**Hand-over after the visit to the regional power-grid operator**

They need a heavy-lift cargo quadcopter to carry insulators, fittings and tools to towers that no truck can reach. Today crews carry them on foot. They buy by public tender, with a framework that other operators can join. Plan for 100 aircraft a year. The tender wants a verdict against every line below.

**Flying**
- Carries 40 kg, hung from one point underneath. Their slings end in a carabiner of 12 mm bar. The hook-on point is at least 400 mm above the ground.
- Flies 10 minutes with full load and lands with a fifth of its energy left.
- Gusty valleys: full thrust at least 1.5 times the loaded weight.
- A dead battery must still allow a controlled landing.
- Takes off and lands inside a 3.6 m circle, blades included.
- Takes a touchdown at 1 m/s, load already set down, without damage.
- The pilot sees ahead, is warned of obstacles and can tell front from rear by its lights.

**Handling**
- Ready to fly without load: 65 kg at most. Nothing that one person lifts alone weighs over 16 kg.
- Stowed in their vans: 1.2 m long, 0.9 m wide, 1.1 m high. No loose parts to lose in snow.
- Made ready and stowed without tools, in gloves. Nothing may come open in flight through one forgotten or worn catch.
- Batteries change without tools and can't go in the wrong way round.
- Stands by itself on a 5 degree slope at every stage of packing.

**Environment and upkeep**
- Rain and spray, −10 to +40 °C.
- Their own workshop exchanges a damaged arm or landing leg with hand tools. The tender scores this.

## Design

**What the flight asks of each rotor**

1. **Weight.** The mass budget is 52.0 kg with batteries. Adding up piece estimates gives 57.7 kg, so I size for the heavier figure. Loaded hover: 97.7 kg × 9.81 / 4 = 240 N per rotor. At the brief's limit of 65 kg it is 257 N.

2. **Structural cases.** Full thrust is 433 N per rotor. For a touchdown at 1 m/s I take 1 kN on each of four legs, an estimate to be drop-tested.

3. **Propellers of 1,219 mm.** Hover power falls with disc size, so I go large. The hubs stand about 1,500 mm apart across and 1,400 mm along. The tips then clear each other by 1,400 − 1,219 = 181 mm, and the swept circle is 2,050 + 1,219 = 3,270 mm. A 1,016 mm propeller needs 1,219 / 1,016 = 1.2 times the ideal power.

4. **Direct drive.** A geared motor would be smaller, but adds a gearbox to seal and grease on each arm. An outrunner with a 118 × 25 mm stator gives 0.16 N m per ampere.
   - Hover takes 13.1 N m at 2,120 rpm, against 14.7 N m rated. At the mass limit it is 13.1 × 257 / 240 = 14.0 N m.
   - Full thrust at 2,850 rpm takes 13.1 × (2,850 / 2,120)² = 23.7 N m, against 24 N m peak. These margins of 5% and 1% rest on estimates and have to be measured at +40 °C; if they fail, the stator must grow.
   - Two 6202 bearings carry the shaft. The 433 N thrust is small against their static rating of about 3.7 kN. A hardened washer under the shaft holds the rotor in.

**Stowing arms longer than the body**

5. **Fold, don't detach.** Plug-off arms would be loose parts with a power connector in the weather. Each arm therefore turns 124.5° on a nearly upright pin.

6. **Two folding planes.** The hinge pins are only about 530 mm apart along the body, while the arms are 711 and 691 mm from pin to rotor. In one plane they would have to lie side by side, at least half a pod and half a tube apart. That adds 65 + 21 = 86 mm on each side: 700 + 172 = 872 mm. It nearly fills the 900 mm before the blades find room, and needs two kinds of hinge fork. So the rails climb 11.5° toward the tail and both arm planes fall 7.5° toward it. The planes lie 188 mm apart, and a pod with its hub stands 120 mm above its tube's axis, so the front arms fold under the rear ones. The price is that the rotors lean about 6.7° aft, and the aircraft hovers that much nose down.

7. **Arm tube.** Carbon, 42 × 38 mm. At the socket's mouth, 433 N × 0.627 m = 271 N m over 2,400 mm³ gives 113 MPa; what the tube bears has still to be had from its maker. It is bonded 74 mm deep and cross-bolted with two M4.

8. **A latch for gloves.** A screwed collar takes many turns and collects grit. I use a swing bolt and a cam lever that passes dead centre by 12°. Four disc springs hold 3.1 kN; full thrust with motor torque asks 2.2 kN, and wear and cold may take 0.7 kN. A spring leaf drops over a peg on the shut lever as a second lock.

**Carrying arms, load and legs in one frame**

9. **Rails and end frames.** Two 25.4 × 76.2 × 1.6 mm box rails run lengthwise. At the socket holes the rail sees 433 N × 0.60 m = 260 N m over about 4,300 mm³, or 60 MPa. The holes' edges see some 2.2 times that, 132 MPa against a yield of 240 MPa; their fatigue life in gusts has to be worked out. A milled end frame joins the rails at each end, so the bending of left and right arms meets there. Four M6 bolts hold each hinge fork, through sleeves that keep the rail from being crushed. Two 10 mm spring pins key the fork against twisting.

10. **Load point.** A swivel eye with a 25 mm bore hangs from a beam low in the cage. Beside its lightening holes the beam sees 200 N × 92 mm / 790 mm³ = 23 MPa in hover. The eye's lowest point is 475 mm above the ground.

11. **Landing loops.** One bent 25.4 × 2 mm tube per side, tied by two cross braces. The estimated landing stress is 185 MPa, against 240 MPa borne.

**Energy that one person can lift**

12. **Two packs in parallel.** One pack of this energy would weigh 27.4 kg; each of two weighs 13.7 kg. Together they hold 2 × 66.6 V × 30 Ah = 4.0 kWh. Hover takes 4 × 13.1 N m × 222 rad/s = 11.6 kW at the shafts, about 13.4 kW from the packs. Four fifths of the energy lasts 14 minutes.

13. **No wrong way round.** One guide in each bay is 12 mm wide, the other 18 mm, and the pack's grooves match. Two turn catches stand side by side between the packs, each with its own index plunger. Each reaches into both packs, since a single one, forgotten or worn, would free 27.4 kg.

**Wires, rain and sensors**

14. **Power.** Each pack plugs into a keyed, shrouded socket on a rail. A 200 A fuse and copper bars in each end frame feed that end's arms, and a tie joins both ends. In each tube the wires lie in loose coils, which give the 70 mm that folding takes.

15. **Rain.** Rubber sheets close the end frames, slit so that they go on over laid wires. Drains sit at each frame's low side. Speed controllers and converters are potted.

16. **Steady gyros.** The flight controller stands on four gel mounts of 0.8 N/mm. With about 0.12 kg on them it swings near 25 Hz, below the blades' 2 × 2,120 / 60 = 71 Hz. But flown empty, the rotors turn at 2,120 × √(57.7 / 97.7) = 1,630 rpm, and any imbalance shakes at 27 Hz, right at that swing. Softer mounts or a heavier tray must bring it well below.

**How 100 a year shapes the pieces**

- Hinge forks, arm sockets, levers and hubs: milled 7075. End frames and motor mounts: milled 6061. Pockets have cutter radii.
- Motor bases and bells: turned 6061. Shafts and pins: turned 420 stainless, hardened and ground.
- Cage, decks and lids: 1.9 mm 5052, laser-cut, with a 2 mm inner radius at the bends.
- Beams, braces and rails: sawn stock, then drilled or milled.
- Landing loops: bent as T4 at 56 mm radius, then aged to T6.
- Pod shells, arm clips and T-clamps: moulded PA6-GF30. Covers: moulded ASA, 2.4 mm, with 1.5° draft.
- Wire liners, fairleads and antenna posts: printed PA12.

**Bought:** packs, sockets, motor sets, speed controllers, balanced blade pairs, carbon tubes, swivel eye, index plungers, bearings, converters, flight controller, receiver, radio, camera, radar.

**Assembly**

1. Build each rail with its duct, sleeves, cage side and guides. Join the sides by end frames, beams and bulkheads.
2. Line up the end joints on the wire liners and bolt the forks on. Add clips and pack sockets.
3. Fit the equipped decks, then bus bars and fuses.
4. Build each motor and arm on the bench, pin the arm and fit its latch.
5. Connect the arm lugs; fit seals, lids and covers.
6. Fit landing loops, braces, propellers, packs and catches.

**Service:** for an arm, open the cover and lid, undo its lugs and signal plug, peel off the glued wire seal and signal shield, open the latch and draw the hinge pin. A landing loop comes off with its leg screws and brace clamps.

**Check against the brief**

| Target | Verdict |
|---|---|
| 40 kg, carabiner, 400 mm | Met: 25 mm bore, 475 mm |
| 10 min plus a fifth | 14 min worked, or about 13 at 65 kg; to be flown, also cold |
| Thrust 1.5 × weight | Met by estimate: drive 1.8, or 1.68 at 65 kg. A worn, cold latch keeps 3.1 − 0.7 = 2.4 kN, and full thrust asks 2.2 kN; to be measured, see below |
| Landing on one battery | **Missed**: hover would draw about 200 A, or 224 × 3.7 / 3.3 = 251 A at 65 kg from a sagging pack, through a 200 A fuse. It needs larger fuses and sockets, see below, and then a test |
| 3.6 m circle | Met in size: 3.27 m; whether it drifts less than the 165 mm left all round has to be flown in gusts |
| 1 m/s touchdown | To be drop-tested |
| View, warning, lights | Camera, radar, red front and green rear lamps. These shine inward, so a pilot behind sees red and one ahead sees green; range to be tested |
| 65 kg; 16 kg | Aircraft 52.0 to 57.7 kg by estimate; whether the parachute and the other changes keep within the 7.3 kg left has to be weighed. Pack met: 13.7 kg. Without packs the aircraft is up to 57.7 − 27.4 = 30.3 kg, a lift for two |
| Stowed size, no loose parts | Met without the parachute: about 1.0 × 0.7 × 0.97 m; a place for it, clear of packs and folded arms, is still to be found. Latches, levers and the pack catches stay attached |
| No tools, gloves | Built in; levers shut with an estimated 65 to 97 N; to be tried in gloves |
| One forgotten or worn catch | **Missed** at the arms: the leaf locks only a shut lever, and no sensor reports an open one. A switch at each lever and catch must bar the motors' start until all are shut, but never stop them in flight; where the switches sit and how their wires cross the hinges has to be worked out. Met at the packs: either of the two catches holds both. **Missed** at their plugs, which only friction holds: each needs two latches, either of which holds it |
| Battery keying | Met: the 18 mm guide can't enter a reversed pack's 13 mm groove |
| 5° slope | **Missed in one state**: packs out and only the rear arms folded, it tips forward. Fold the front arms first, or with packs in. The skids must reach further forward; how far has to be worked out from the balance in that state, parachute included |
| Rain, −10 to +40 °C | To be tested |
| Arm and leg exchange | Hand tools suffice, but an arm needs its glued seals renewed; to be tried |

**Weak spots**

- After 0.1 mm of wear and 30 K of cooling, the latch loses an estimated 0.7 kN. Set to 2.4 kN, it would keep 1.7 kN, and the joint would gape at 1.7 / 2.2 = 77% of full thrust, 1.4 times the weight. So the latch nut squeezes the springs to 1.1 × 2.2 + 0.7 = 3.1 kN; stiffer springs would lose more to wear. The price is a lever force of up to about 75 × 3.1 / 2.4 = 97 N. The nut needs regular resetting, and the pull left when worn and cold has to be measured.
- At full thrust each pack gives about 260 A for some seconds, above its fuse's rating. The fuse's delay must be proven. Steady load should stay within 75% of the rating: one-pack hover asks 200 / 0.75 = 267 A, or 224 / 0.75 = 299 A at 65 kg. A pack that sags from 3.7 to about 3.3 V a cell makes that 299 × 3.7 / 3.3 = 335 A, so 350 A fuses on larger seats. The sockets, rated 200 A, must be larger too, and the wires proven to match.
- Four rotors leave no reserve if a motor or its controller fails. A self-firing parachute that first stops the motors must be added, and together with the other changes keep within the 65 − 57.7 = 7.3 kg left; its lowest working height has to be tested, and people kept clear below that. The model that follows still lacks this and the other changes called for above, and all of them hold up its release.

design.py (build123d, millimetres) builds the pieces and their assembly, and ends with product, the parts list, where each made piece names the folder of its shop programs. Its other words: bodies: what moves as one, the first standing still; joins: how the copies of a body hold; joints: a tree, each at 0 in the pose drawn; stops: copies that meet at the end of a range; cables: drawn only; order: each copy with the way it comes from, and how far; show: about six seconds of the product at work; bends: pressed aside as the other moves; limbs: a latch, tab or flap that bends as part of its piece; carries: the load of its use; yearly: how many are made in a year; spec: the ratings, loads, sizes and flows of such a product; drives: what moves each axis; tools: tool points with their payload; balances: it walks, flies, swims or balances. Part 1 of 4:

FILE: design.py
"""Heavy-lift folding cargo quadcopter. The nose points to -y, the aircraft's left side to +x."""
from functools import cache
from math import cos, radians, sin, sqrt, tan

from build123d import *


# ---------------------------------------------------------------- layout
CENTRE_Z = 697  # middle of the rails above the floor
RAIL_SLOPE = 11.5  # the rails climb toward the tail
ARM_PITCH = 7.5  # the arms' planes fall toward the tail, so that the folded arms pass each other; the controller is trimmed to hover nose down
ARM_SWEEP = 36  # from the cross axis
ROOT_X, ROOT_Y = 170, 289  # arm roots: across, and along the rails
FRONT, REAR = -1, 1
REACH = {FRONT: 725, REAR: 705}  # root to rotor
POD_CANT = 1  # each pod is clamped on its tube with a gauge, leaning forward
FOLD_SPLAY = 1.5  # the folded arms stand out a little, so that the pods clear the legs
FOLD = 90 + ARM_SWEEP - FOLD_SPLAY
TUBE_D, TUBE_BORE = 42, 38

# ---------------------------------------------------------------- fasteners, by thread diameter
PITCH = {3: 0.5, 4: 0.7, 5: 0.8, 6: 1, 8: 1.25}
CORE = {3: 2.5, 4: 3.3, 5: 4.2, 6: 5, 8: 6.8}
CLEAR = {3: 3.4, 4: 4.5, 5: 5.5, 6: 6.6}
CLOSE = {4: 4.2, 5: 5.2, 6: 6.2}  # for bolts in shear
RIVET_HOLE, PILOT = 4.1, 3.3  # for 4 mm blind rivets and 4.2 mm tapping screws

# ---------------------------------------------------------------- rails and cage
RAIL_W, RAIL_H, RAIL_WALL, RAIL_HALF, RAIL_R = 25.4, 76.2, 1.6, 322, 2.5
RAIL_OUT = 148
RAIL_IN, RAIL_X = RAIL_OUT - RAIL_W, RAIL_OUT - RAIL_W / 2
RAIL_RIVETS = [(-174, 12), (-160, 12), (-70, -10), (70, -10), (170, -27), (170, 12)]  # clear of the wires' lanes
DUCT_W, DUCT_H, DUCT_WALL, DUCT_Y = 20, 12, 1, (-150, 120)
RAIL_SLOT, RAIL_SLOT_R, EDGING, EDGING_LIP, EDGING_END = (219, 261, -1, 31), 8, 0.8, 2.5, 250  # where the trunk leaves the rail
SLEEVE_D, SLEEVE_WALL, SLEEVE_HOLE = 11.112, 2.1, 11.3
SHEET, BEND_R = 1.9, 2
CAGE_FLOOR, CAGE_HALF, CAGE_LAP = 523, 205, 22
CAGE_X = RAIL_IN - SHEET
CAGE_COLUMNS, CAGE_ROWS = [(62, 109), (131, 178)], [(31, 75), (87, 130)]
BULKHEAD_Y, BULKHEAD_H, FRONT_BULKHEAD_H = 81, 204, 165  # from the middle of its pack
BULKHEAD_FLANGE, BULKHEAD_SEAT, BULKHEAD_RIVET, BULKHEAD_RELIEF, CAGE_FIXINGS = 21, 30, 12.5, 8, (18, 81)
PACK_W, PACK_L, PACK_H, PACK_Y, PAD = 224, 156, 228, 120, 2
PACK_Z = CAGE_FLOOR + SHEET + PAD
GUIDE_W, KEY_W, GUIDE_T, GUIDE_FOOT, GUIDE_TOP, GUIDE_LEAD = 18, 12, 14, 8, 150, 60  # one guide of each bay is narrow: a reversed pack won't go in
PACK_TAPER = (9, 18)  # in and up, at the pack's foot and the mouths of its grooves
BEAM_W, BEAM_H, BEAM_Z, BEAM_BOLT, BEAM_HOLE, BEAM_PITCH = 19.05, 38.1, 693, 10, 25, 29
LOAD_Z, EYE_Z, EYE_BORE, EYE_WIRE = CAGE_FLOOR + 12, 30, 25, 8
CATCH_HALF, CATCH_W, CATCH_T, CATCH_HOLE, CATCH_SHOULDER = 50, 20, 6.8, 6.1, 8
CATCH_H, LOCK_X, LOCK_PIN, LOCK_HOLE, LOCK_TRAVEL, LOCK_THREAD, LOCK_PITCH = 15.3, 22, 4, 4.2, 4, 15, 1  # an index plunger M8 x 1 locks the catch
CATCH_X = (-52, 52)  # two catches, far enough apart to turn; either one holds both packs
PLUG_Y, PLUG_H, PLUG_PINS, WEDGE_H, WEDGE_L, SOCKET_H, SOCKET_FLANGE, SOCKET_SCREW = 112, 51, 10, 11, 72, 28, 3.4, 29
CONTACT_D, SHROUD_D, SHROUD_L = 10, 16, 23  # the pack's contacts are female, deep in insulating sleeves
LEAD_D, GLAND_Y = 14, -54
LEAD_HOLE, LEAD_WAY = 11, 14  # in wedge and rail: the wedge keeps the wires off the metal
PLUG_KEY, KEY_D, SIGNAL_HOLE, SIGNAL_WAY = 7.5, 6, 3.5, 5  # a peg with the CAN and interlock contacts lets the plug in one way only
LEAD_BEND = {FRONT: 48, REAR: 32}
LEAD_ARC = {FRONT: [(0, 294), (0.27, 331), (0.69, 326), (1, 280)], REAR: [(0, 297), (0.38, 338), (1, 350)]}  # share of the way to the plug, height
CLIP_W, CLIP_WALL, CLIP_SOLE, CLIP_LINER, CLIP_WRAP, CLIP_FROM_ROOT, CLIP_SCREWS = 26, 4, 5.7, 3, 111, 185, (-64, -84)

# ---------------------------------------------------------------- end frames and what they carry
LEG_PLATE = 6.35
FRAME_X, FRAME_Y, FRAME_Z, FRAME_WALL, FRAME_END = RAIL_IN - LEG_PLATE, 31, 32, 4, 10
FORK_BOLT, WIRE_HOLE = (12, 22), 25
LINER_WALL, LINER_FLANGE, LINER_IN_FORK = 2, 29, 29
ARM_WIRES = [(3.2, 3.5, 5.5), (0, -4, 5.5), (-3.4, 3.5, 3)]  # y, z and diameter in the liner: plus, minus, signal
DOWEL_D, DOWEL_L, DOWEL_DEPTH, DOWEL_Z = 10, 16, 11, 24  # full thrust twists a fork on its rail with 160 N m
FRAME_SCREW = (FRAME_X - FRAME_END / 2 - 0.5, 23)
DECK_BEND, RIB_T, RIB_H, RIB_TIP, RIB_SCREWS = 44, 9.53, 12, (92, 7), (12, 84)
GUARD, GUARD_T, SLIT = (-94, 94, -22, 20), 2, 1  # each opening is slit to the edge, so that a guard goes on over the laid wires
SHIELD, SHIELD_Z, SHIELD_SIGNALS, SHIELD_TRUNK = (-58, 58, -9, 23), 9, (10, 20, 30), {FRONT: 41, REAR: -38}
GASKET_SPAN, GASKET_W, GASKET_GROOVE = 22, 3, (4.6, 1.6)
DRAIN_D, DRAINS = 4, {end: [(side * 80, end * 23) for side in (-1, 1)] for end in (FRONT, REAR)}  # at the low side of each end frame
GUARD_SLOTS = {FRONT: [(45, 61, 3.7, 8), (-61, -45, 3.7, 8), (29, 47, -8.3, 10), (-47, -29, -8.3, 10), (74, 87, 8.3, 6), (20, 20, 9, 3.5)],  # from x, to x, z, width
               REAR: [(49, 78, 3.7, 8), (-2, 11, 3.7, 8), (29, 49, -8.3, 10), (-19, -5, -8.3, 10), (-86, -69, 4.7, 6), (20, 20, 9, 3.5)]}
BAR_T, BAR_Y, PLUS_Z, MINUS_Z = 3.04, 17, -5, -16
ARM_STUD, FUSE_STUD, MINUS_STUD, TAP_STUD, FUSE_TAB, LUG_T = 52, 15, 20, 37, 1, 2
TAP_FUSE_END = (36, 0, 7.5)
CARRIER_SCREWS = [(-38, -2), (38, -2)]
PLUS_SCREWS, MINUS_SCREWS, FUSE_SCREW, FUSE_BAR_END = [(-FUSE_STUD, BAR_Y), (34, BAR_Y)], [(0, -BAR_Y), (37, -BAR_Y)], (29, 2), 34.5
NUT_POCKET, NUT_H, TIP_ROOM, TERMINAL_WASHER = (8.2, 4.8), 4.7, 9, (11, 1.2)
DECK_PLAN = {FRONT: [(FRAME_X - 0.5, 14, 3), (166, 18, 6), (166, 56, 10), (64, 138, 10)], REAR: [(FRAME_X - 0.5, 14, 3), (168, 18, 6), (168, 40, 10), (82, 69, 10)]}
COVER_POSTS, COVER_POST = {FRONT: [(150, 30), (60, 104)], REAR: [(150, 28), (105, 48)]}, 70
TRAY_AT, DAMPER_AT, DAMPER_D, DAMPER_H = (0, 56), (44, 24), 10, 15  # soft gel keeps the beat of the blades from the gyros
HUB_AT, HUB_W, HUB_L, HUB_HOLE, HUB_LIFT, BOARD_T = {FRONT: (98, 44), REAR: (45, 36)}, 76, 52, (33.5, 21.5), 10, 1.6
# Latching plugs, with a number of ways for each voltage. 3: J1, J2 arms, J8 pack. 4, 12 V: J3, J6, J7. 6: J4 supply, J9 trunk. 7, 5 V: J5
HUB_PLUGS = {"J1": (-23, -19), "J8": (-11, -19), "J2": (1, -19), "J4": (19, -19), "J5": (-19, 19), "J6": (0, 19), "J7": (16, 19), "J9": (-27, 0), "J3": (29, 0)}
MODULE_AT, MODULE_SCREW = {FRONT: (-98, 44), REAR: (-45, 36)}, 22
CAMERA_Y, CONVERTER_Y, LID_HOLE, GROMMET_AT, GROMMET_HOLE = 129, -5, 14, (0, 30), 8
RADAR_Y, RADAR_LEAN, RADAR_W, RADAR_H, RADAR_T, RADAR_DROP, RADAR_SCREW = 77, 10, 84, 94, 18, 69, (24, 28)
BRACKET_W, BRACKET_NECK, BRACKET_L, BRACKET_FLANGE, BRACKET_BOLT, RADAR_PLUG = 80, 68, 108, 26, (20, 16), 16
BRACKET_WEB = [(9, SHEET + BEND_R), (9, 10, 2), (-2.8, 17, 2), (-4.6, 27, 2), (58, 27, 3), (80, 12, 3), (82, SHEET + BEND_R)]  # down the plate, behind it; it butts on the deck

# ---------------------------------------------------------------- arm hinge: x out along the arm, y toward the fold
JOINT_X, PIN_Y, PIN_D, KNUCKLE_R, KNUCKLE_Z = 14, 32, 10, 11.5, 19
BUSH_D, BUSH_FLANGE = 12, 1
BLOCK_END, BLOCK_Y, BLOCK_Z, BLOCK_R, NECK_D, NECK_END, TUBE_START = 62, 26, 30, 6, 50, 98, 24
TUBE_BOLTS, TUBE_BOLT_Z, BOLT_WELL = (37, 53), 24, 13
SOCKET_BORE, FAIRLEAD_BORE, FAIRLEAD_WEB = TUBE_BORE - 2, 33, 7.5
LATCH_X, LATCH_Y, LATCH_EAR, LATCH_PIN, LATCH_SHOULDER, SWING_L = 7.5, -35, 14, 6, 20, 130
FORK_THROAT, LATCH_THROAT, LATCH_SLOT = PIN_Y - 17, LATCH_Y + 7.5, (-3.6, 3.6)
LEVER_THROAT, LEVER_SLOT, BARREL_FLAT = 26, (-7.3, 7.3), 4.5  # with the lever open, a socket spanner reaches the latch nut
BARREL_HEAD, BARREL_END, CLIP_GROOVE = (14, 1.5), 3, (8, 1.05)  # the groove takes a DIN 6799 clip
LUG_START, LUG_Y, LUG_Z, LUG_SLOT = 84, -45, 19, 7
CAM_R, CAM_THROW, CAM_PAST, LEVER_Z, BARREL_D = 10, 3, 12, 15, 12  # shut, the cam stands CAM_PAST beyond dead centre
LEVER_L, TAIL_START, TAIL_Z = 110, 50, 7  # the handle runs on in a slim tail along the tube, and shuts with 65 to 97 N
SADDLE_R, SADDLE_FLOOR, SADDLE_T, SADDLE_SCREWS = 15, 3, 4.4, [(-24.5, -6), (-24.5, 6)]
# Four disc springs under the latch nut are squeezed by 0.58 in all and pull with 3.1 kN; full thrust and motor torque ask 2.2 kN, wear and cold take 0.7 kN
DISCS, DISC_OD, DISC_ID, DISC_T, DISC_FREE, CAM_SQUEEZE = 4, 14, 6.4, 1.5, 2, 0.58
STACK_H = DISCS * DISC_FREE - CAM_SQUEEZE
CAM = (-CAM_THROW * cos(radians(CAM_PAST)), -CAM_THROW * sin(radians(CAM_PAST)))
BARREL_X = NECK_END + SADDLE_FLOOR + SADDLE_R - sqrt((SADDLE_R - CAM_R) ** 2 - CAM[1] ** 2) - CAM[0]
# the safety catch is a leaf on the lug that drops over a peg of the shut lever
LEAF_X, LEAF_Y, LEAF_L, LEAF_W, LEAF_T, LEAF_HOLE, LEAF_SCREWS = 91, -31.5, 55, 16, 0.91, 6, [(0, -4), (0, 4)]
WING_Y, WING_L, WING_RISE, WING_R = 10.5, 10, 30, 4
PEG_D, PEG_L, PEG_Z, PEG_AT = 4, 16, 6, (LEAF_X + LEAF_L - BARREL_X, LEAF_Y - LATCH_Y)
LEAF_LIFT, LEVER_OPEN, BOLT_SWING = 5, 92, 14

# ---------------------------------------------------------------- landing gear
LEG_D, LEG_WALL, LEG_SPLAY = 25.4, 2, 14
LEG_BEND = 56  # the tightest that the tube bears
LEG_TOP = {FRONT: (143, -298, 582), REAR: (154, 304, 699)}
LEG_RAKE = {FRONT: -10.8, REAR: 12.8}
LEG_KNEE = {FRONT: 482, REAR: 566}  # along the leg from its top
LEG_BRACE = {FRONT: 375, REAR: 456}
SKID = [(293, -372, LEG_D / 2), (294, -264, LEG_D / 2), (283, -178, 82), (304, 203, 89), (323, 295, LEG_D / 2), (324, 403, LEG_D / 2)]
LEG_SOCKET_W, LEG_SOCKET_TOP, LEG_SOCKET_DEPTH, LEG_BOLT = 38, 5, 38, 20
LEG_SCREWS = [(y, z) for y in (-12.5, 12.5) for z in (-9, -34)]
BRACE_D, BRACE_WALL, BRACE_START = 19.05, 1.5, 18
TEE_WALL, TEE_HALF, TEE_REACH, TEE_BOLT, TEE_FACE, TEE_GAP = 3, 24, 70, 48, 16.5, 0.6

# ---------------------------------------------------------------- pod: x out along the tube, z up from its axis
POD_WALL, POD_FLOOR, POD_RIM, POD_BACK, LAMP_X, HOOD_Z = 2, -29, 44, -92, -114, 68
POD_BANDS, BAND_RISE = [(-105, -80, -50, 19), (-125, -106, 21, 90)], 1.5  # x and z of the collar round the tube, and of the lamp's bezel
POD_FOOT, FOOT_Y = (47.5, 70, POD_FLOOR - 4, -15), 20
POD_INLETS = [(-43, -35), (-30, -22)]
LAMP_PLAY = 0.15
LENS_W, LENS_H, LENS_Z, LENS_RIM, LENS_WALL, LENS_DEPTH, LENS_DRAFT = 50, 33, 45, 2, 1.5, 11, 4
LAMP_BOARD_X = LAMP_X + 4.2  # its lit face
MOUNT_BACK, MOUNT_FRONT, MOUNT_Y, MOUNT_TOP, MOUNT_ROOF, TUBE_END, CLAMP_GAP = -88, 31, 31, 30, 23, -45, 0.4
MOUNT_HOLE, LAMP_HOLE = 29, 10  # for the shaft's screw and the lamp's lead
CAP_SCREWS, CAP_SEAT, KEY_SCREW, KEY_HOLE = [(x, y) for x in (-81, -53) for y in (-26, 26)], -7, -78, 5.8
ESC_SCREWS, ESC_EAR = [(x, y) for x in (-18, 22) for y in (-27.5, 27.5)], 3
ESC_BACK, ESC_TOP, ARM_PLUG_Z, PHASE_X, PLUG_IN, PLUG_OUT = -28, 12, -5, 43, 8, 12
ARM_PLUG, PHASE_PLUG = (14, 22), (9, 26)
SHELL_SCREWS = [(-67, 17), (2, 12)]  # x, z
MOTOR_D, BELL_Z, BELL_SEAM, BELL_TOP = 130, 46, 80, 87
RING_BORE, STATOR_D, STATOR_BORE, STATOR_Z, STATOR_H, SLOTS, POLES = 125, 118, 44, 50, 25, 36, 42
SHAFT_D, BEARING_D, BEARING_W, BEARING_Z, FOOT_CIRCLE = 15, 35, 11, (33, 62), 50  # bearings 6202
THRUST_WASHER, SHAFT_THREAD = (20, 6.4, 3), 12  # the washer bridges the shaft's end and holds the rotor in
SPACER_L = BEARING_Z[1] - BEARING_Z[0] - BEARING_W

# ---------------------------------------------------------------- propeller
PROP_R, PIVOT_R, PIVOT_D, ROOT_R, BLADE_FOLD = 609.5, 25, 8, 16, 96.5
HUB_CIRCLE, HUB_PILOT, HUB_T, HUB_PLATE, BRIDGE, BRIDGE_SCREW, SHIM = 46, 20, 10, 4, 7, 10, 1
HUB_RECESS, HUB_SINK, PIVOT_SHOULDER, PIVOT_THREAD = 4.5, 11.2, 25, 9
DOG_D, DOG_H, DOG_HOLE, ROOT_BUSH = 11, 4, 11.2, 12  # two dogs under the hub stand in the bell
ROOT_T, ROOT_PLAY, ROOT_DRAFT = 14, 0.2, 1  # at full speed a blade pulls with 5.2 kN, and its neck bears 42 MPa
SPRING_OD, SPRING_ID, SPRING_T, SPRING_HIGH, SPRING_WAVES = 25.6, 21.4, 0.3, 1.4, 3  # 3.2 high when free, 40 N as fitted
SPRING_SEAT, SPRING_GROOVE = (26, 19), SPRING_HIGH - ROOT_PLAY
PIVOT_SEAT = PIVOT_SHOULDER - HUB_PLATE - ROOT_PLAY - ROOT_T - 2 * SHIM
BLADE_Z = BELL_TOP + HUB_T + SHIM + ROOT_T / 2
PLATE_Z = BLADE_Z + ROOT_T / 2 + SHIM + ROOT_PLAY
CHORD_STEPS = (0, 0.05, 0.17, 0.35, 0.6, 0.8, 1)
# radius, chord, leading edge ahead of the pivot line, its height, twist, thickness, thickness of the edges
BLADE = [(38, 2 * ROOT_R, ROOT_R, 0, 0, ROOT_T, ROOT_T), (52, 32, 16, 0.4, 2.5, 14, 10), (68, 40, 16.5, 1.8, 12, 12.6, 4), (90, 62, 18, 2.7, 20.3, 9.4, 1.6),
         (118, 85, 19, 3.5, 23.5, 7.2, 1.2), (155, 94, 20, 4, 22, 6.3, 1.2), (220, 89, 20, 3.5, 18.5, 6, 1.2), (320, 78, 19, 1.5, 15, 5.2, 1.2),
         (420, 66, 17.5, -0.5, 12, 4.5, 1.2), (520, 54, 16, -2.5, 9.5, 3.8, 1.2), (PROP_R, 44, 14.5, -4.5, 8, 3.2, 1.2)]

# ---------------------------------------------------------------- covers, drawn in the aircraft's frame
COVER_WALL, DRAFT = 2.4, 1.5
NOSE_PLAN = [(179, -210, 14), (179, -394, 22), (68, -483, 22)]  # the chin stands upright for the mould
NOSE_CROWN, NOSE_DOME = (0, -290, 712), 800
NOSE_FENDER = ([(66, 580), (70, 690), (150, 715, 60), (171, 715, 14), (180, 703, 14), (183, 580)],
               [(-385, 580), (-380, 678, 20), (-345, 700, 60), (-295, 711, 90), (-209, 717, 8), (-205, 580)])
NOSE_SPINE = ([(-72, 680), (-70, 697), (-18, 718, 30), (18, 718, 30), (70, 697), (72, 680)], [(-402, 670), (-400, 698), (-290, 715, 200), (-217, 720, 6), (-215, 670)])
NOSE_HEM = [(-560, 640), (-490, 628), (-470, 611), (-449, 589), (-425, 599), (-371, 598), (-368, 655), (-335, 682), (-298, 691), (-262, 684), (-150, 692)]  # y, z
NOSE_WINDOW = [(-68, 600), (-43, 642, 6), (43, 642, 6), (68, 600)]  # x, z
TAIL_PLAN = [(181, 201, 16), (181, 376, 24), (85, 404, 24)]
TAIL_CROWN, TAIL_DOME = (0, 270, 815), 1900
TAIL_HUMP = ([(-101, 770), (-100, 795), (-68, 826, 14), (68, 826, 14), (100, 795), (101, 770)], [(268, 760), (278, 824, 10), (345, 828, 150), (382, 820, 12), (392, 790), (393, 760)])
TAIL_HEM = [(150, 763), (240, 772), (260, 794), (305, 793), (352, 780), (364, 760), (368, 714), (470, 706)]  # behind the arms
TAIL_NOTCH = [(120, 150), (118, 250, 8), (66, 262, 8), (64, 306, 5)]
FRONT_POST = dict(at=(0, -422), foot=73, seat=743, d=66, top=818)
REAR_POST = dict(at=(144, 297), foot=48, seat=835, d=39, top=879)
POST_WALL = 2

# ---------------------------------------------------------------- frames
RAIL = Pos(0, 0, CENTRE_Z) * Rot(RAIL_SLOPE, 0, 0)
ENDS, SIDES = (FRONT, REAR), (-1, 1)
CORNERS = [(end, side) for end in ENDS for side in SIDES]  # front left, front right, rear right, rear left
FLIP, ABOUT = Rot(180, 0, 0), Rot(0, 0, 180)
TURN = {FRONT: ABOUT, REAR: Location()}
# a bay has its origin between two arm roots, y away from the packs and z along the hinge pins
BAY = {end: Pos((RAIL * Pos(0, end * ROOT_Y, 0)).position) * Rot(-ARM_PITCH, 0, 0) * TURN[end] for end in ENDS}
ARMS = [BAY[end] * Pos(side * ROOT_X, 0, 0) * Rot(0, 0, 90 - side * (90 - ARM_SWEEP)) for end, side in CORNERS]
HINGES = [arm * FLIP if side > 0 else arm for arm, (end, side) in zip(ARMS, CORNERS)]  # the arm folds toward +y
PODS = [arm * Pos(REACH[end], 0, 0) * Rot(end * side * POD_CANT, 0, 0) for arm, (end, side) in zip(ARMS, CORNERS)]
PARKED = (84, 93.5, 81, 94)  # the propellers' angles to their arms
ROTORS = [pod * Rot(0, 0, angle) for pod, angle in zip(PODS, PARKED)]
DECK = {end: Pos((BAY[end] * Pos(0, DECK_BEND, -FRAME_Z)).position) * TURN[end] for end in ENDS}  # on the level part of each deck
PACKS = {end: TURN[end] * Pos(0, PACK_Y, PACK_Z) for end in ENDS}
UP = (Align.CENTER, Align.CENTER, Align.MIN)
DOWN = (Align.CENTER, Align.CENTER, Align.MAX)
CUT = Mode.SUBTRACT
X, Y, Z = Vector(1, 0, 0), Vector(0, 1, 0), Vector(0, 0, 1)


def sind(angle):
    return sin(radians(angle))


def cosd(angle):
    return cos(radians(angle))


def tand(angle):
    return tan(radians(angle))


def point(frame, *xyz):
    return (frame * Pos(*xyz)).position


def way(frame, *xyz):
    return point(frame, *xyz) - frame.position


def facing(at, z):
    """A place at a point, with its z along a direction."""
    return Plane(origin=at, z_dir=z).location


def circle_of(count, d, start=0):
    return [(d / 2 * cosd(start + 360 * k / count), d / 2 * sind(start + 360 * k / count)) for k in range(count)]


def four(x, y):
    return [(i * x, j * y) for i in SIDES for j in SIDES]


def both_sides(half):
    return [*half, *[(-p[0], *p[1:]) for p in reversed(half)]]


def outline(corners, inset=0):
    """A sketch through corners (x, y) or (x, y, radius), moved inward by inset."""
    if sum(a[0] * b[1] - a[1] * b[0] for a, b in zip(corners, corners[1:] + corners[:1])) < 0:
        corners = corners[::-1]
    spots, moved = [Vector(c[:2]) for c in corners], []
    for before, here, after in zip(spots[-1:] + spots, spots, spots[1:] + spots[:1]):
        m, n = (Vector(0, 0, 1).cross(edge).normalized() for edge in (here - before, after - here))
        moved.append(here + (m + n) * (inset / (1 + m.dot(n))))
    with BuildSketch() as sketch:
        Polygon(*moved, align=None)
        for corner, spot in zip(corners, moved):
            if len(corner) > 2 and corner[2] > inset:
                fillet(sketch.vertices().sort_by_distance(spot)[0], corner[2] - inset)
    return sketch.sketch


def prism(sketch, axis, start, end, mode=Mode.ADD):
    """Extrudes a sketch along X (drawn in y, z), Y (drawn in x, z) or Z."""
    plane, along = {"X": (Plane.YZ, Vector(1, 0, 0)), "Y": (Plane.XZ, Vector(0, 1, 0)), "Z": (Plane.XY, Vector(0, 0, 1))}[axis]
    extrude(Pos(along * start) * (plane * sketch), end - start, dir=along, mode=mode)


def block(x0, x1, y0, y1, z0, z1, mode=Mode.ADD, r=0):
    prism(outline([(x0, y0, r), (x1, y0, r), (x1, y1, r), (x0, y1, r)]), "Z", z0, z1, mode)


def rod(d, at, along, length, mode=Mode.ADD):
    with Locations(facing(at, along)):
        Cylinder(d / 2, length, align=UP, mode=mode)


def bore(d, at, along, depth):
    rod(d, at, along, depth, CUT)


def holes(d, spots, z0, z1, mode=CUT):
    with Locations(*[(x, y, z0) for x, y in spots]):
        Cylinder(d / 2, z1 - z0, align=UP, mode=mode)


def turned(profile, mode=Mode.ADD):
    """Revolves a profile of (radius, z) about Z."""
    revolve(Plane.XZ * outline(profile), Axis.Z, mode=mode)


def slot(a, b, width):
    with BuildSketch() as sketch:
        SlotCenterPoint(((a[0] + b[0]) / 2, (a[1] + b[1]) / 2), b, width)
    return sketch.sketch


def window(x0, x1, y0, y1, r):
    return outline([(x0, y0, r), (x1, y0, r), (x1, y1, r), (x0, y1, r)])


def tapped(d, at, along, depth):
    """A blind thread with its core hole."""
    bore(d, at, along, depth)
    bore(CORE[d], at, along, depth + 3 * PITCH[d])


def drafted(sketch, plane, height, angle, mode=Mode.ADD):
    """Extrudes a sketch that narrows as it leaves its plane."""
    extrude(plane * sketch, height, dir=plane.z_dir, taper=angle, mode=mode)


def disc(d, x=0, y=0):
    with BuildSketch() as sketch:
        with Locations((x, y)):
            Circle(d / 2)
    return sketch.sketch


def ring(outer, inner, height):
    with BuildPart() as piece:
        turned([(inner / 2, 0), (outer / 2, 0), (outer / 2, height), (inner / 2, height)])
    return piece.part


# ================================================================ outer forms
def crowned(plan, crown, dome, edge, inset):
    """A drafted body on a plan, under a shallow dome, with a rounded shoulder."""
    with BuildPart() as form:
        drafted(outline(both_sides(plan), inset), Plane.XY.offset(crown[2] - 130 - inset), 140, DRAFT)
        with Locations(Location((crown[0], crown[1], crown[2] - dome), (90, 0, 0))):
            Sphere(dome - inset, mode=Mode.INTERSECT)
        fillet(form.faces().filter_by(GeomType.SPHERE)[0].edges(), edge - inset)
    return form.part


def mound(front_view, side_view, inset):
    """A raised panel, from its outlines in x, z and in y, z."""
    with BuildPart() as form:
        prism(outline(side_view, inset), "X", -200, 200)
        prism(outline(front_view, inset), "Y", -500, 500, Mode.INTERSECT)
    return form.part


def post_foot(post, side, inset):
    with Locations((side * post["at"][0], post["at"][1], post["seat"] - inset)):
        Cone(post["foot"] / 2 + 1.5 - inset, post["foot"] / 2 - 1 - inset, 70, align=DOWN)


@cache
def nose_form(inset):
    fender = mound(*NOSE_FENDER, inset)
    with BuildPart() as form:
        add(crowned(NOSE_PLAN, NOSE_CROWN, NOSE_DOME, 9, inset))
        add([fender, fender.mirror(Plane.YZ)])
        add(mound(*NOSE_SPINE, inset))
        post_foot(FRONT_POST, 1, inset)
    return form.part


@cache
def tail_form(inset):
    with BuildPart() as form:
        add(crowned(TAIL_PLAN, TAIL_CROWN, TAIL_DOME, 10, inset))
        add(mound(*TAIL_HUMP, inset))
        for side in SIDES:
            post_foot(REAR_POST, side, inset)
    return form.part


@cache
def pod_form(inset):
    """The +y half of a pod: keel round the tube, bowl under the motor and hood over the lamp."""
    section = [(-10, POD_FLOOR - 0.7), (24, POD_FLOOR, 8), (37, -9, 20), (43, 32, 40), (40, 54, 20), (28, HOOD_Z + 4), (-10, HOOD_Z + 4)]
    side = [(POD_BACK, POD_FLOOR - 5), (80, POD_FLOOR - 5), (80, 26), (-30, 26), (-48, POD_RIM - 1), (-68, POD_RIM - 1), (-81, HOOD_Z, 6), (LAMP_X, HOOD_Z, 4),
            (LAMP_X, 23, 4), (POD_BACK - 4, 22)]
    rim = MOTOR_D / 2 - inset
    parting, patch = Plane((0, 0, 0), X, Y), lambda x0, x1, z0, z1: outline([(x0, -z0, 3), (x1, -z0, 3), (x1, -z1, 3), (x0, -z1, 3)], inset)
    with BuildPart() as form:
        for band in POD_BANDS:
            drafted(patch(*band), parting, 46, 1)
        prism(outline(section, inset - BAND_RISE), "X", -130, 90, Mode.INTERSECT)
        prism(outline(section, inset), "X", -130, 90)
        drafted(patch(*POD_FOOT), parting, FOOT_Y - inset, 1)
        drafted(outline([(x, -z, *r) for x, z, *r in side], inset), parting, 46, 1, Mode.INTERSECT)
        prism(outline([(-140, -10), (61, -10), (60, 19, 14), (36, 50), (-140, 50)], inset), "Z", -50, 90, Mode.INTERSECT)
        turned([(0, -9 + inset), (34, -9 + 1.4 * inset), (rim - 3, 20 + inset / 2, 12), (rim - 2.5, 31 + inset), (rim - 0.5, 33 + inset), (rim, POD_RIM + inset), (0, POD_RIM + 8 + inset)])
        split(bisect_by=Plane.XZ, keep=Keep.BOTTOM)
    return form.part


def blade_spot(row, f, face):
    """A point of a blade along +x that advances toward +y: at f of the chord, on the upper (1) or lower (-1) face or the camber line (0)."""
    radius, chord, ahead, height, twist, thick, edge = row
    half = edge / 2 + (thick - edge) * 1.3 * f ** 0.5 * (1 - f)
    camber, lean = 0.14 * chord * f * (1 - f) * min(twist / 12, 1), abs(face) * (f - 0.5) * edge * tand(ROOT_DRAFT)
    return Vector(radius - PIVOT_R, ahead - f * chord * cosd(twist) + lean, height - f * chord * sind(twist) + camber + face * half)


def aerofoil(row):
    upper, lower = ([blade_spot(row, f, face) for f in CHORD_STEPS] for face in (1, -1))
    curves = [Edge.make_spline(spots, parameters=[f ** 0.7 for f in CHORD_STEPS]) for spots in (upper, lower)]
    rims = [Edge.make_line(blade_spot(row, f, 0), blade_spot(row, f, face)) for f in (0, 1) for face in SIDES]
    return Face(Wire([curves[0], rims[3], rims[2], curves[1], rims[0], rims[1]]))


def refined(rows):
    """The table with a row faired in between each two."""
    ends = [[2 * a - b for a, b in zip(*pair)] for pair in (rows[:2], rows[:-3:-1])]
    rows = [ends[0], *rows, ends[1]]
    middles = [[(9 * (b + c) - a - d) / 16 for a, b, c, d in zip(*rows[k:k + 4])] for k in range(len(rows) - 3)]
    return [row for pair in zip(rows[1:], middles) for row in pair] + [rows[-2]]


BLADE_STATIONS = refined(refined(BLADE))


@cache
def make_ccw_blade():
    """Bought in balanced pairs. The root is solid, with a bush moulded in."""
    with BuildPart() as blade:
        loft([aerofoil(row) for row in BLADE_STATIONS])
        extrude(aerofoil(BLADE[0]), BLADE[0][0] - PIVOT_R, dir=-X)
        rim = ROOT_R - ROOT_T / 2 * tand(ROOT_DRAFT)
        revolve(Plane.YZ * outline([(0, -ROOT_T / 2), (rim, -ROOT_T / 2), (ROOT_R, 0), (rim, ROOT_T / 2), (0, ROOT_T / 2)]), Axis.Z, 180)
        holes(ROOT_BUSH, [(0, 0)], -ROOT_T, ROOT_T)
    return blade.part


def make_cw_blade():
    with BuildPart() as blade:
        mirror(make_ccw_blade(), Plane.XZ)
    return blade.part


def make_blade_bush():
    return ring(ROOT_BUSH, PIVOT_D + 0.03, ROOT_T - 0.2)


def leg(end, side):
    """A leg's frame: origin at the tube's top, z up along it, x outward."""
    x, y, z = LEG_TOP[end]
    return Pos(side * x, y, z) * Rot(LEG_RAKE[end], 0, 0) * Rot(0, 0, 90 - 90 * side) * Rot(0, -LEG_SPLAY, 0)


LOOP = [Vector(LEG_TOP[FRONT]), point(leg(FRONT, 1), 0, 0, -LEG_KNEE[FRONT]), *map(Vector, SKID), point(leg(REAR, 1), 0, 0, -LEG_KNEE[REAR]), Vector(LEG_TOP[REAR])]


# ================================================================ rails and cage
def rail_top(y):
    return CENTRE_Z + y * tand(RAIL_SLOPE) + RAIL_H / 2 / cosd(RAIL_SLOPE)


def on_rail(spot):
    """Where a point of the aircraft lies along and above the rails' centre line."""
    return tuple(point(RAIL.inverse(), *spot))[1:]


PIN_AT = point(Pos(ROOT_X, 0, 0) * Rot(0, 0, ARM_SWEEP), JOINT_X, -PIN_Y, 0)
FOLDED_X = PIN_AT.X + PIN_Y / cosd(FOLD_SPLAY) + (PIN_AT.Y + CLIP_FROM_ROOT) * tand(FOLD_SPLAY)
# a clip: origin on the folded tube, z along it, x outward; the front ones hang below the rails
CLIPS = [BAY[end] * Plane((side * FOLDED_X, -CLIP_FROM_ROOT, 0), X * side, Y * -side * end).location for end, side in CORNERS]
CLIP_FOOT = RAIL_OUT - FOLDED_X
SOCKETS = {end: Pos(end * RAIL_X, end * PLUG_Y, rail_top(end * PLUG_Y) + WEDGE_H) for end in ENDS}


def rail(side):
    inner, outer = -side * RAIL_W / 2, side * RAIL_W / 2
    bolts = [point(BAY[end], 0, y, z) for end in ENDS for y, z in four(*FORK_BOLT)] + [(0, 0, BEAM_Z + k * BEAM_BOLT) for k in SIDES]
    clips = [point(clip, 0, y, 0) for clip in CLIPS if clip.position.X * side > 0 for y in CLIP_SCREWS]
    with BuildPart() as tube:
        section = [(x, z, RAIL_R) for x, z in both_sides([(RAIL_W / 2, -RAIL_H / 2), (RAIL_W / 2, RAIL_H / 2)])]
        prism(outline(section) - outline(section, RAIL_WALL), "Y", -RAIL_HALF, RAIL_HALF)
        for spot in bolts:
            bore(SLEEVE_HOLE, (inner, *on_rail(spot)), X * side, RAIL_WALL)
            bore(CLEAR[6], (outer, *on_rail(spot)), X * -side, RAIL_WALL)
        for spot in clips:
            bore(PILOT, (outer, *on_rail(spot)), X * -side, RAIL_WALL)
        for y, z in RAIL_RIVETS:
            bore(RIVET_HOLE, (inner, y, z), X * side, RAIL_WALL)
        for end in ENDS:
            bore(WIRE_HOLE, (inner, end * ROOT_Y, 0), X * side, RAIL_W)
            prism(window(*[end * size for size in RAIL_SLOT], RAIL_SLOT_R), "X", inner - 3, inner + 3, CUT)
            for k in SIDES:
                bore(DOWEL_D, (outer, *on_rail(point(BAY[end], 0, 0, k * DOWEL_Z))), X * -side, RAIL_WALL)
        for d, x, y in [(SIGNAL_WAY, side * PLUG_KEY, 0), *[(d, 0, k * y) for d, y in [(LEAD_WAY, PLUG_PINS), (PILOT, SOCKET_SCREW)] for k in SIDES]]:
            bore(d, (x, *on_rail(point(SOCKETS[side], 0, y, 0))), way(RAIL.inverse(), 0, 0, -1), 30)
    return tube.part


def make_left_rail():
    return rail(1)


def make_right_rail():
    return rail(-1)


def make_crush_sleeve():
    return ring(SLEEVE_D, SLEEVE_D - 2 * SLEEVE_WALL, RAIL_W - RAIL_WALL)


def make_rail_duct():
    """Keeps the wires that run from bay to bay off the rivets, screws and sleeves."""
    section = [(x, z, 1.5) for x, z in both_sides([(DUCT_W / 2, 0), (DUCT_W / 2, DUCT_H)])]
    with BuildPart() as duct:
        prism(outline(section) - outline(section, DUCT_WALL), "Y", *DUCT_Y)
    return duct.part


def make_cage_side():
    """Drawn flat: x toward the tail, y up from the floor of the cage."""
    middle, rise = CENTRE_Z - CAGE_FLOOR + CAGE_LAP, CAGE_HALF * tand(RAIL_SLOPE)
    with BuildPart() as plate:
        prism(outline([(-CAGE_HALF, 0, 4), (CAGE_HALF, 0, 4), (CAGE_HALF, middle + rise, 4), (-CAGE_HALF, middle - rise, 4)]), "Z", 0, SHEET)
        for x0, x1 in CAGE_COLUMNS:
            for end, row in [(FRONT, 0), (REAR, 0), (REAR, 1)]:
                block(end * x0, end * x1, *CAGE_ROWS[row], 0, SHEET, CUT, 6)
        block(-34, 34, CAGE_ROWS[0][0], 120, 0, SHEET, CUT, 6)
        holes(RIVET_HOLE, [(p.Y, p.Z - CAGE_FLOOR) for p in (point(RAIL, 0, y, z) for y, z in RAIL_RIVETS)], 0, SHEET)
        holes(RIVET_HOLE, [(a + b, z) for a, b in four(PACK_Y, BULKHEAD_Y - BULKHEAD_RIVET) for z in CAGE_FIXINGS], 0, SHEET)
        holes(CLEAR[4], [(end * PACK_Y, z) for end in ENDS for z in CAGE_FIXINGS], 0, SHEET)
        holes(CLEAR[6], [(0, BEAM_Z - CAGE_FLOOR + k * BEAM_BOLT) for k in SIDES], 0, SHEET)
        holes(CLEAR[6], [(k * BEAM_BOLT, LOAD_Z - CAGE_FLOOR) for k in SIDES], 0, SHEET)
    return plate.part


def bent(first, second, angle, t=SHEET, r=BEND_R):
    """Section of a bent sheet, by its outer face: along +x for first from the corner at the origin, and turned up by angle for second."""
    along, inward = Vector(-cosd(angle), sind(angle)), Vector(sind(angle), cosd(angle))
    tip, lip = along * second, along * second + inward * t
    return outline([(first, 0), (0, 0, r + t), (tip.X, tip.Y), (lip.X, lip.Y), (t * tand(angle / 2), t, r), (first, t)])


def channel(half, height):
    return outline(both_sides([(half, 0, BEND_R + SHEET), (half, height), (half - SHEET, height), (half - SHEET, SHEET, BEND_R)]))


def bulkhead_windows(height):
    catch = BEAM_Z + BEAM_H / 2 - CAGE_FLOOR
    lightening = [window(x - 30, x + 30, y, y + 54, 8) for x in (-72, 0, 72) for y in (24, 90)]
    return lightening + [window(x - 38, x + 38, catch - 1, catch + CATCH_T + 1, 2) for x in CATCH_X] * (height > catch)


def bulkhead(height):
    """The web lies flat, y up; its flanges and the pack's seat point toward the pack, along z."""
    with BuildPart() as wall:
        prism(channel(CAGE_X, BULKHEAD_FLANGE), "Y", BULKHEAD_RELIEF, height)
        prism(bent(10, BULKHEAD_SEAT, 90), "X", -PACK_W / 2, PACK_W / 2)
        for opening in bulkhead_windows(height):
            prism(opening, "Z", 0, SHEET, CUT)
        for y in CAGE_FIXINGS:
            bore(RIVET_HOLE, (-CAGE_X, y, BULKHEAD_RIVET), X, 2 * CAGE_X)
    return wall.part


def make_bulkhead():
    return bulkhead(BULKHEAD_H)


def make_front_bulkhead():
    return bulkhead(FRONT_BULKHEAD_H)


def make_pack_pad():
    with BuildPart() as pad:
        block(-100, 100, -10, 10, 0, PAD, r=3)
    return pad.part


def pack_guide(width):
    """Its back, at +x, lies on the cage side; the slanted top leads the pack in."""
    half, lead = GUIDE_T / 2, GUIDE_T / 2 * tand(GUIDE_LEAD)
    with BuildPart() as guide:
        prism(outline([(-half, GUIDE_FOOT), (half, GUIDE_FOOT), (half, GUIDE_TOP + lead), (-half, GUIDE_TOP - lead)]), "Y", -width / 2, width / 2)
        for z in CAGE_FIXINGS:
            bore(PILOT, (half, 0, z), -X, GUIDE_T)
    return guide.part


def make_pack_guide():
    return pack_guide(GUIDE_W)


def make_key_guide():
    return pack_guide(KEY_W)


def cross_beam(spots=(-3, -2, -1, 1, 2, 3)):
    with BuildPart() as beam:
        Box(2 * CAGE_X, BEAM_W, BEAM_H)
        for side, z in four(1, BEAM_BOLT):
            tapped(6, (side * CAGE_X, 0, z), X * -side, 15)
        for k in spots:
            bore(BEAM_HOLE, (k * BEAM_PITCH, -BEAM_W / 2, 0), Y, BEAM_W)
    return beam.part


def make_load_beam():
    with BuildPart() as beam:
        add(cross_beam())
        bore(8, (0, -BEAM_W / 2, 0), Y, BEAM_W)
    return beam.part


def make_catch_beam():
    with BuildPart() as beam:
        add(cross_beam((-3, -0.5, 0.5, 3)))  # solid under the catches
        for x in CATCH_X:
            tapped(5, (x, 0, BEAM_H / 2), -Z, 10)
        with Locations(*[(x + k * LOCK_X, 0, BEAM_H / 2 - LOCK_TRAVEL - 0.5) for x in CATCH_X for k in SIDES]):
            Cylinder(LOCK_HOLE / 2, BEAM_H, align=UP, mode=CUT)
            Cone(0, LOCK_HOLE / 2, 0.3 * LOCK_HOLE, align=DOWN, mode=CUT)
    return beam.part


def make_pack_catch():
    """A turn button whose ends enter a slot in each pack. Its side arm carries the index plunger."""
    w, arm = CATCH_W / 2, 8
    with BuildPart() as catch:
        prism(outline([(-w, -CATCH_HALF, 9), (w, -CATCH_HALF, 9), (w, -arm, 6), (LOCK_X, -arm), (LOCK_X, arm), (w, arm, 6), (w, CATCH_HALF, 9), (-w, CATCH_HALF, 9)]), "Z", 0, CATCH_T)
        rod(2 * arm, (LOCK_X, 0, 0), Z, CATCH_H)
        for end in ENDS:
            prism(slot((0, end * 16), (0, end * 30), 6), "Z", CATCH_T, CATCH_H)
        holes(CATCH_HOLE, [(0, 0)], 0, CATCH_T)
        holes(8, [(LOCK_X, 0)], 0, CATCH_H)
    return catch.part


def make_socket_wedge():
    """Stands the pack's socket upright on the sloping rail."""
    half, rise = WEDGE_L / 2, WEDGE_L / 2 * tand(RAIL_SLOPE)
    with BuildPart() as wedge:
        prism(outline([(-half, -WEDGE_H - rise), (half, -WEDGE_H + rise), (half, 0), (-half, 0)]), "X", -RAIL_W / 2, RAIL_W / 2)
        holes(LEAD_HOLE, [(0, k * PLUG_PINS) for k in SIDES], -30, 0)
        holes(SIGNAL_HOLE, [(k * PLUG_KEY, 0) for k in SIDES], -30, 0)
        holes(CLEAR[4], [(0, k * SOCKET_SCREW) for k in SIDES], -30, 0)
    return wedge.part


def clip_moulding():
    """A jaw with flared horns, on a ribbed stalk and a foot."""
    r, foot = TUBE_D / 2 + CLIP_LINER + CLIP_WALL / 2, CLIP_FOOT + CLIP_SOLE / 2
    lean, half = CLIP_W / 2 * tand(0.7), CLIP_WALL / 2
    spot = lambda angle: (r * cosd(angle), r * sind(angle))
    ribs = [((foot, -92), (foot, -30), CLIP_SOLE), ((foot, -32), spot(150), 2.6), ((foot, -54), spot(265), 2.6)]
    ribs += [(spot(k * (180 - CLIP_WRAP)), (17, k * 29), CLIP_WALL + 0.3) for k in SIDES]
    ribs.append((*[((a[0] + b[0]) / 2, (a[1] + b[1]) / 2) for a, b, _ in ribs[1:3]], 2))  # across the stalk
    with BuildPart() as clip:
        jaw = outline([(r - half, 0), (r + half, 0), (r + half - lean, CLIP_W / 2), (r - half + lean, CLIP_W / 2)])
        revolve(Rot(0, 0, 180 - CLIP_WRAP) * (Plane.XZ * jaw), Axis.Z, 2 * CLIP_WRAP)
        for a, b, width in ribs:
            drafted(slot(a, b, width), Plane.XY, CLIP_W / 2, 0.7)
        prism(outline([(foot, -32), (foot, -54), *[spot(angle) for angle in (265, 242, 219, 196, 173, 150)]]), "Z", 0, 1.3)
        mirror(about=Plane.XY)
    return clip.part


def make_arm_clip():
    with BuildPart() as clip:
        add(clip_moulding())
        for y in CLIP_SCREWS:
            bore(CLEAR[4], (CLIP_FOOT - 1, y, 0), X, CLIP_SOLE + 2)
    return clip.part


def make_clip_liner():
    with BuildPart() as liner:
        strip = window(TUBE_D / 2, TUBE_D / 2 + CLIP_LINER, 1 - CLIP_W / 2, CLIP_W / 2 - 1, 0)
        revolve(Rot(0, 0, 180 - CLIP_WRAP) * (Plane.XZ * strip), Axis.Z, 2 * CLIP_WRAP)
    return liner.part


# ================================================================ end frames, decks and power bars
def make_end_frame():
    with BuildPart() as frame:
        block(-FRAME_X, FRAME_X, -FRAME_Y, FRAME_Y, -FRAME_Z, FRAME_Z, r=2)
        block(FRAME_END - FRAME_X, FRAME_X - FRAME_END, FRAME_WALL - FRAME_Y, FRAME_Y - FRAME_WALL, -FRAME_Z, FRAME_Z, CUT, 8)
        for y, z in four(*FORK_BOLT):
            bore(CLEAR[6], (-FRAME_X, y, z), X, 2 * FRAME_X)
        bore(WIRE_HOLE, (-FRAME_X, 0, 0), X, 2 * FRAME_X)
        for side in SIDES:
            for x, y in four(*FRAME_SCREW):
                tapped(4, (x, y, side * FRAME_Z), Z * -side, 10)
        prism(window(-86, 86, -15, 13, 7), "Y", -FRAME_Y, 0, CUT)
        prism(window(-50, 50, -1, 15, 7), "Y", 0, FRAME_Y, CUT)
    return frame.part


def make_frame_lid():
    """It is bedded on its frame in non-setting sealant, and a converter shuts its wire hole."""
    with BuildPart() as lid:
        block(0.5 - FRAME_X, FRAME_X - 0.5, -FRAME_Y, FRAME_Y, 0, SHEET, r=2)
        holes(CLEAR[4], four(*FRAME_SCREW) + [(k * MODULE_SCREW, CONVERTER_Y) for k in SIDES], 0, SHEET)
        holes(LID_HOLE, [(0, CONVERTER_Y)], 0, SHEET)
    return lid.part


def guard(size, slots):
    """A rubber sheet over an end frame's window: it grips the wires, and keeps spray and fingers off the bus bars."""
    with BuildPart() as sheet:
        block(*size, 0, GUARD_T, r=6)
        for x0, x1, z, width in slots:
            x = (x0 + x1) / 2
            prism(slot((x0 + width / 2, z), (x1 - width / 2, z), width) if x1 - x0 > width else disc(width, x, z), "Z", 0, GUARD_T, CUT)
            prism(slot((x, z), (x, size[3] if z > 0 else size[2]), SLIT), "Z", 0, GUARD_T, CUT)
    return sheet.part


def make_front_guard():
    return guard(GUARD, GUARD_SLOTS[FRONT])


def make_rear_guard():
    return guard(GUARD, GUARD_SLOTS[REAR])


def shield(end):
    return guard(SHIELD, [(x - d / 2, x + d / 2, SHIELD_Z, d) for x, d in [(SHIELD_TRUNK[end], 5.5), *[(x, 3.5) for x in SHIELD_SIGNALS]]])


def make_front_shield():
    return shield(FRONT)


def make_rear_shield():
    return shield(REAR)


def around(centre, spots):
    return [(centre[0] + x, centre[1] + y) for x, y in spots]


MODULE_SCREWS = [(k * MODULE_SCREW, 0) for k in SIDES]
# the radar's bracket: origin on its outer corner, y down the plate, z toward the packs
BRACKET = Plane((0, RADAR_Y, -SHEET), -X, (0, -cosd(RADAR_LEAN), -sind(RADAR_LEAN))).location
BRACKET_BOLTS = [(k * BRACKET_BOLT[0], RADAR_Y - BRACKET_BOLT[1]) for k in SIDES]


def deck_plan(end):
    """The deck from above, with the holes of its level part."""
    m4 = both_sides(COVER_POSTS[end]) + around(MODULE_AT[end], MODULE_SCREWS)
    if end == FRONT:
        m4 += around(TRAY_AT, four(*DAMPER_AT)) + around((0, CAMERA_Y), MODULE_SCREWS) + BRACKET_BOLTS + both_sides([(FRAME_SCREW[0], y) for y in RIB_SCREWS])
    with BuildSketch() as plan:
        add(outline(both_sides([(FRAME_X - 0.5, -DECK_BEND - FRAME_Y), *DECK_PLAN[end]])))
        for d, spots in [(CLEAR[4], m4), (CLEAR[3], around(HUB_AT[end], four(*HUB_HOLE))), (GROMMET_HOLE, [GROMMET_AT])]:
            with Locations(*spots):
                Circle(d / 2, mode=CUT)
    return plan.sketch


def floor_holes(end):
    return [(CLEAR[4], *spot) for spot in four(*FRAME_SCREW) + CARRIER_SCREWS] + [(DRAIN_D, *spot) for spot in DRAINS[end]]


def deck(end):
    """Bolted under its end frame and bent level."""
    section = bent(200, DECK_BEND + FRAME_Y, ARM_PITCH)
    section = section.mirror(Plane.XZ) if end == FRONT else Pos(-SHEET * tand(ARM_PITCH / 2), -SHEET) * section
    tilted = DECK[end].inverse() * BAY[end]
    with BuildPart() as plate:
        prism(section, "X", -200, 200)
        prism(deck_plan(end), "Z", -20, 20, Mode.INTERSECT)
        for d, x, y in floor_holes(end):
            bore(d, point(tilted, x, y, 1 - FRAME_Z), way(tilted, 0, 0, -1), SHEET + 2)
    return plate.part


def make_front_deck():
    return deck(FRONT)


def make_rear_deck():
    return deck(REAR)


RIB_BAY = DECK[FRONT].inverse() * BAY[FRONT]
RIB_SEAT = -FRAME_Z - SHEET - RIB_H


def rib_outline():
    spot = lambda y, z: tuple(point(RIB_BAY, 0, y, z))[1:]
    tip, depth = RIB_TIP
    return outline([spot(-FRAME_Y, -FRAME_Z - SHEET), (SHEET * tand(ARM_PITCH / 2), -SHEET, 20), (tip, -SHEET), (tip, -SHEET - depth, 3),
                    spot(DECK_BEND, RIB_SEAT), (*spot(-FRAME_Y, RIB_SEAT), 3)])

def make_deck_rib():
    """Carries the front deck's overhang from below."""
    with BuildPart() as rib:
        prism(rib_outline(), "X", -RIB_T / 2, RIB_T / 2)
        holes(4, [(0, y) for y in RIB_SCREWS], -30, 0)
        for k in SIDES:
            bore(CLEAR[4], point(RIB_BAY, 0, k * FRAME_SCREW[1], RIB_SEAT), way(RIB_BAY, 0, 0, 1), RIB_H)
    return rib.part


def make_controller_tray():
    x, y = DAMPER_AT
    with BuildPart() as tray:
        block(-x - 8, x + 8, -y - 8, y + 8, 0, SHEET, r=8)
        holes(CLEAR[4], four(x, y), 0, SHEET)
    return tray.part


def gasket_track(width):
    return slot(*MODULE_SCREWS, GASKET_SPAN + width) - slot(*MODULE_SCREWS, GASKET_SPAN - width)


def make_converter_gasket():
    """Squeezed by a fifth, round a converter's screws and wires."""
    with BuildPart() as gasket:
        prism(gasket_track(GASKET_W), "Z", 0, GUARD_T)
    return gasket.part


def make_radar_bracket():
    half, angle = BRACKET_W / 2, 90 - RADAR_LEAN
    with BuildPart() as bracket:
        prism(channel(half, 30), "Y", -BRACKET_FLANGE, BRACKET_L)
        prism(outline([(BRACKET_WEB[0][0], 0), *BRACKET_WEB, (BRACKET_WEB[-1][0], 0)]), "X", -half, half, Mode.INTERSECT)
        prism(bent(BRACKET_L, BRACKET_FLANGE, angle), "X", -BRACKET_NECK / 2, BRACKET_NECK / 2)
        holes(CLEAR[4], around((0, RADAR_DROP), four(*RADAR_SCREW)), 0, SHEET)
        holes(RADAR_PLUG, [(0, RADAR_DROP)], 0, SHEET)
        for k in SIDES:
            bore(CLEAR[4], (k * BRACKET_BOLT[0], -BRACKET_BOLT[1] * cosd(angle), BRACKET_BOLT[1] * sind(angle)), (0, sind(angle), cosd(angle)), SHEET)
    return bracket.part


PLUS_STUDS = [(k * ARM_STUD, BAR_Y) for k in SIDES] + [(-FUSE_STUD, 1), (-TAP_STUD, BAR_Y)]
MINUS_STUDS = [(k * x, -BAR_Y) for x in (ARM_STUD, MINUS_STUD) for k in SIDES] + [(-TAP_STUD, -BAR_Y)]
STUDS = [(*spot, PLUS_Z) for spot in [*PLUS_STUDS, (FUSE_STUD, 1)]] + [(*spot, MINUS_Z) for spot in MINUS_STUDS]
BAR_SCREWS = [(*spot, PLUS_Z) for spot in [*PLUS_SCREWS, FUSE_SCREW]] + [(*spot, MINUS_Z) for spot in MINUS_SCREWS]


def make_bar_carrier():
    """An insulating block with a step for each pole. A nut lies in a pocket under each terminal, so that only metal is clamped."""
    half, (flats, depth) = ARM_STUD + 9, NUT_POCKET
    with BuildPart() as carrier:
        block(-half, half, -25, 25, -FRAME_Z, MINUS_Z, r=4)
        prism(outline([(FUSE_BAR_END, -6, 4), (FUSE_BAR_END, 9, 6), *both_sides([(half, 9, 4), (half, 25, 4)]), (-24, 9, 6), (-24, -6, 4)]), "Z", MINUS_Z, PLUS_Z)
        for x, y, z in STUDS:
            prism(slot((x - 2.4, y), (x + 2.4, y), flats), "Z", z - depth, z, CUT)
            bore(CLEAR[5], (x, y, z), -Z, TIP_ROOM)
        for spot in BAR_SCREWS:
            tapped(4, spot, -Z, 8)
        for x, y in CARRIER_SCREWS:
            tapped(4, (x, y, -FRAME_Z), Z, 10)
    return carrier.part


def make_plus_bar():
    half, tab = ARM_STUD + 7, -FUSE_STUD
    with BuildPart() as bar:
        prism(outline([(-half, BAR_Y + 6.5, 3), (-half, BAR_Y - 6.5, 3), (tab - 7, BAR_Y - 6.5, 2), (tab - 7, -5.5, 3), (tab + 7, -5.5, 3), (tab + 7, BAR_Y - 6.5, 2),
                       (half, BAR_Y - 6.5, 3), (half, BAR_Y + 6.5, 3)]), "Z", 0, BAR_T)
        holes(CLEAR[5], PLUS_STUDS, 0, BAR_T)
        holes(CLEAR[4], PLUS_SCREWS, 0, BAR_T)
    return bar.part


def make_minus_bar():
    with BuildPart() as bar:
        block(-ARM_STUD - 7, ARM_STUD + 7, -BAR_Y - 6.5, -BAR_Y + 6.5, 0, BAR_T, r=3)
        holes(CLEAR[5], MINUS_STUDS, 0, BAR_T)
        holes(CLEAR[4], MINUS_SCREWS, 0, BAR_T)
    return bar.part


def make_fuse_bar():
    """Takes the pack's plus wire and the fuse's other tab."""
    with BuildPart() as bar:
        block(FUSE_STUD - 7, FUSE_BAR_END, -5.5, 7.5, 0, BAR_T, r=3)
        holes(CLEAR[5], [(FUSE_STUD, 1)], 0, BAR_T)
        holes(CLEAR[4], [FUSE_SCREW], 0, BAR_T)
    return bar.part


def make_hub_board():
    with BuildPart() as board:
        block(-HUB_W / 2, HUB_W / 2, -HUB_L / 2, HUB_L / 2, 0, BOARD_T)
        holes(3.2, four(*HUB_HOLE), 0, BOARD_T)
    return board.part


# ================================================================ covers and posts
def under_hem(hem):
    with BuildPart() as room:
        prism(outline([*hem, (hem[-1][0], 500), (hem[0][0], 500)]), "X", -250, 250)
    return room.part


def nose_openings():
    """All that is open below the nose cover's rim: the hem, the camera's window and the rails' ways."""
    with BuildPart() as room:
        add(under_hem(NOSE_HEM))
        prism(outline(NOSE_WINDOW), "Y", -560, -460)
        for side in SIDES:
            prism(rail_way(side, rail_top(-204) + 1), "Y", -230, -150)
    return room.part


def tail_openings():
    with BuildPart() as room:
        add(under_hem(TAIL_HEM))
        drafted(outline(both_sides(TAIL_NOTCH)), Plane.XY.offset(750), 90, DRAFT)
        for side in SIDES:
            prism(rail_way(side, rail_top(210) + 1), "Y", 150, 225)
    return room.part


def rail_way(side, top):
    return outline([(side * (RAIL_IN - 9), top - 40), (side * (RAIL_IN - 7), top), (side * (RAIL_OUT + 1), top), (side * (RAIL_OUT + 3), top - 40)])


def cover(form, end, post, sides, openings):
    with BuildPart() as bosses:  # for M4 inserts
        feet = [point(DECK[end], x, y, COVER_POST) for x, y in both_sides(COVER_POSTS[end])]
        with Locations(*feet):
            Cone(4.6, 5.3, 40, align=UP)
            Cone(2.3, 1.6, 40, align=UP, mode=CUT)
            Cylinder(2.5, 6, align=UP, mode=CUT)
        add(form(COVER_WALL / 2), mode=Mode.INTERSECT)
    with BuildPart() as shell:
        add(form(0))
        add(form(COVER_WALL), mode=CUT)
        add(bosses.part)
        spigot = post["d"] / 2 - POST_WALL - 0.1
        with Locations(*[(side * post["at"][0], post["at"][1], post["seat"]) for side in sides]):
            Cone(spigot, spigot - 0.1, 3, align=UP)
            Cone(spigot - 1.8, spigot - 1.7, 3, align=UP, mode=CUT)
            Cylinder(4, 3 * COVER_WALL, mode=CUT)
        add(openings, mode=CUT)
    return shell.part


def make_nose_cover():
    return cover(nose_form, FRONT, FRONT_POST, [1], nose_openings())


def make_tail_cover():
    return cover(tail_form, REAR, REAR_POST, SIDES, tail_openings())
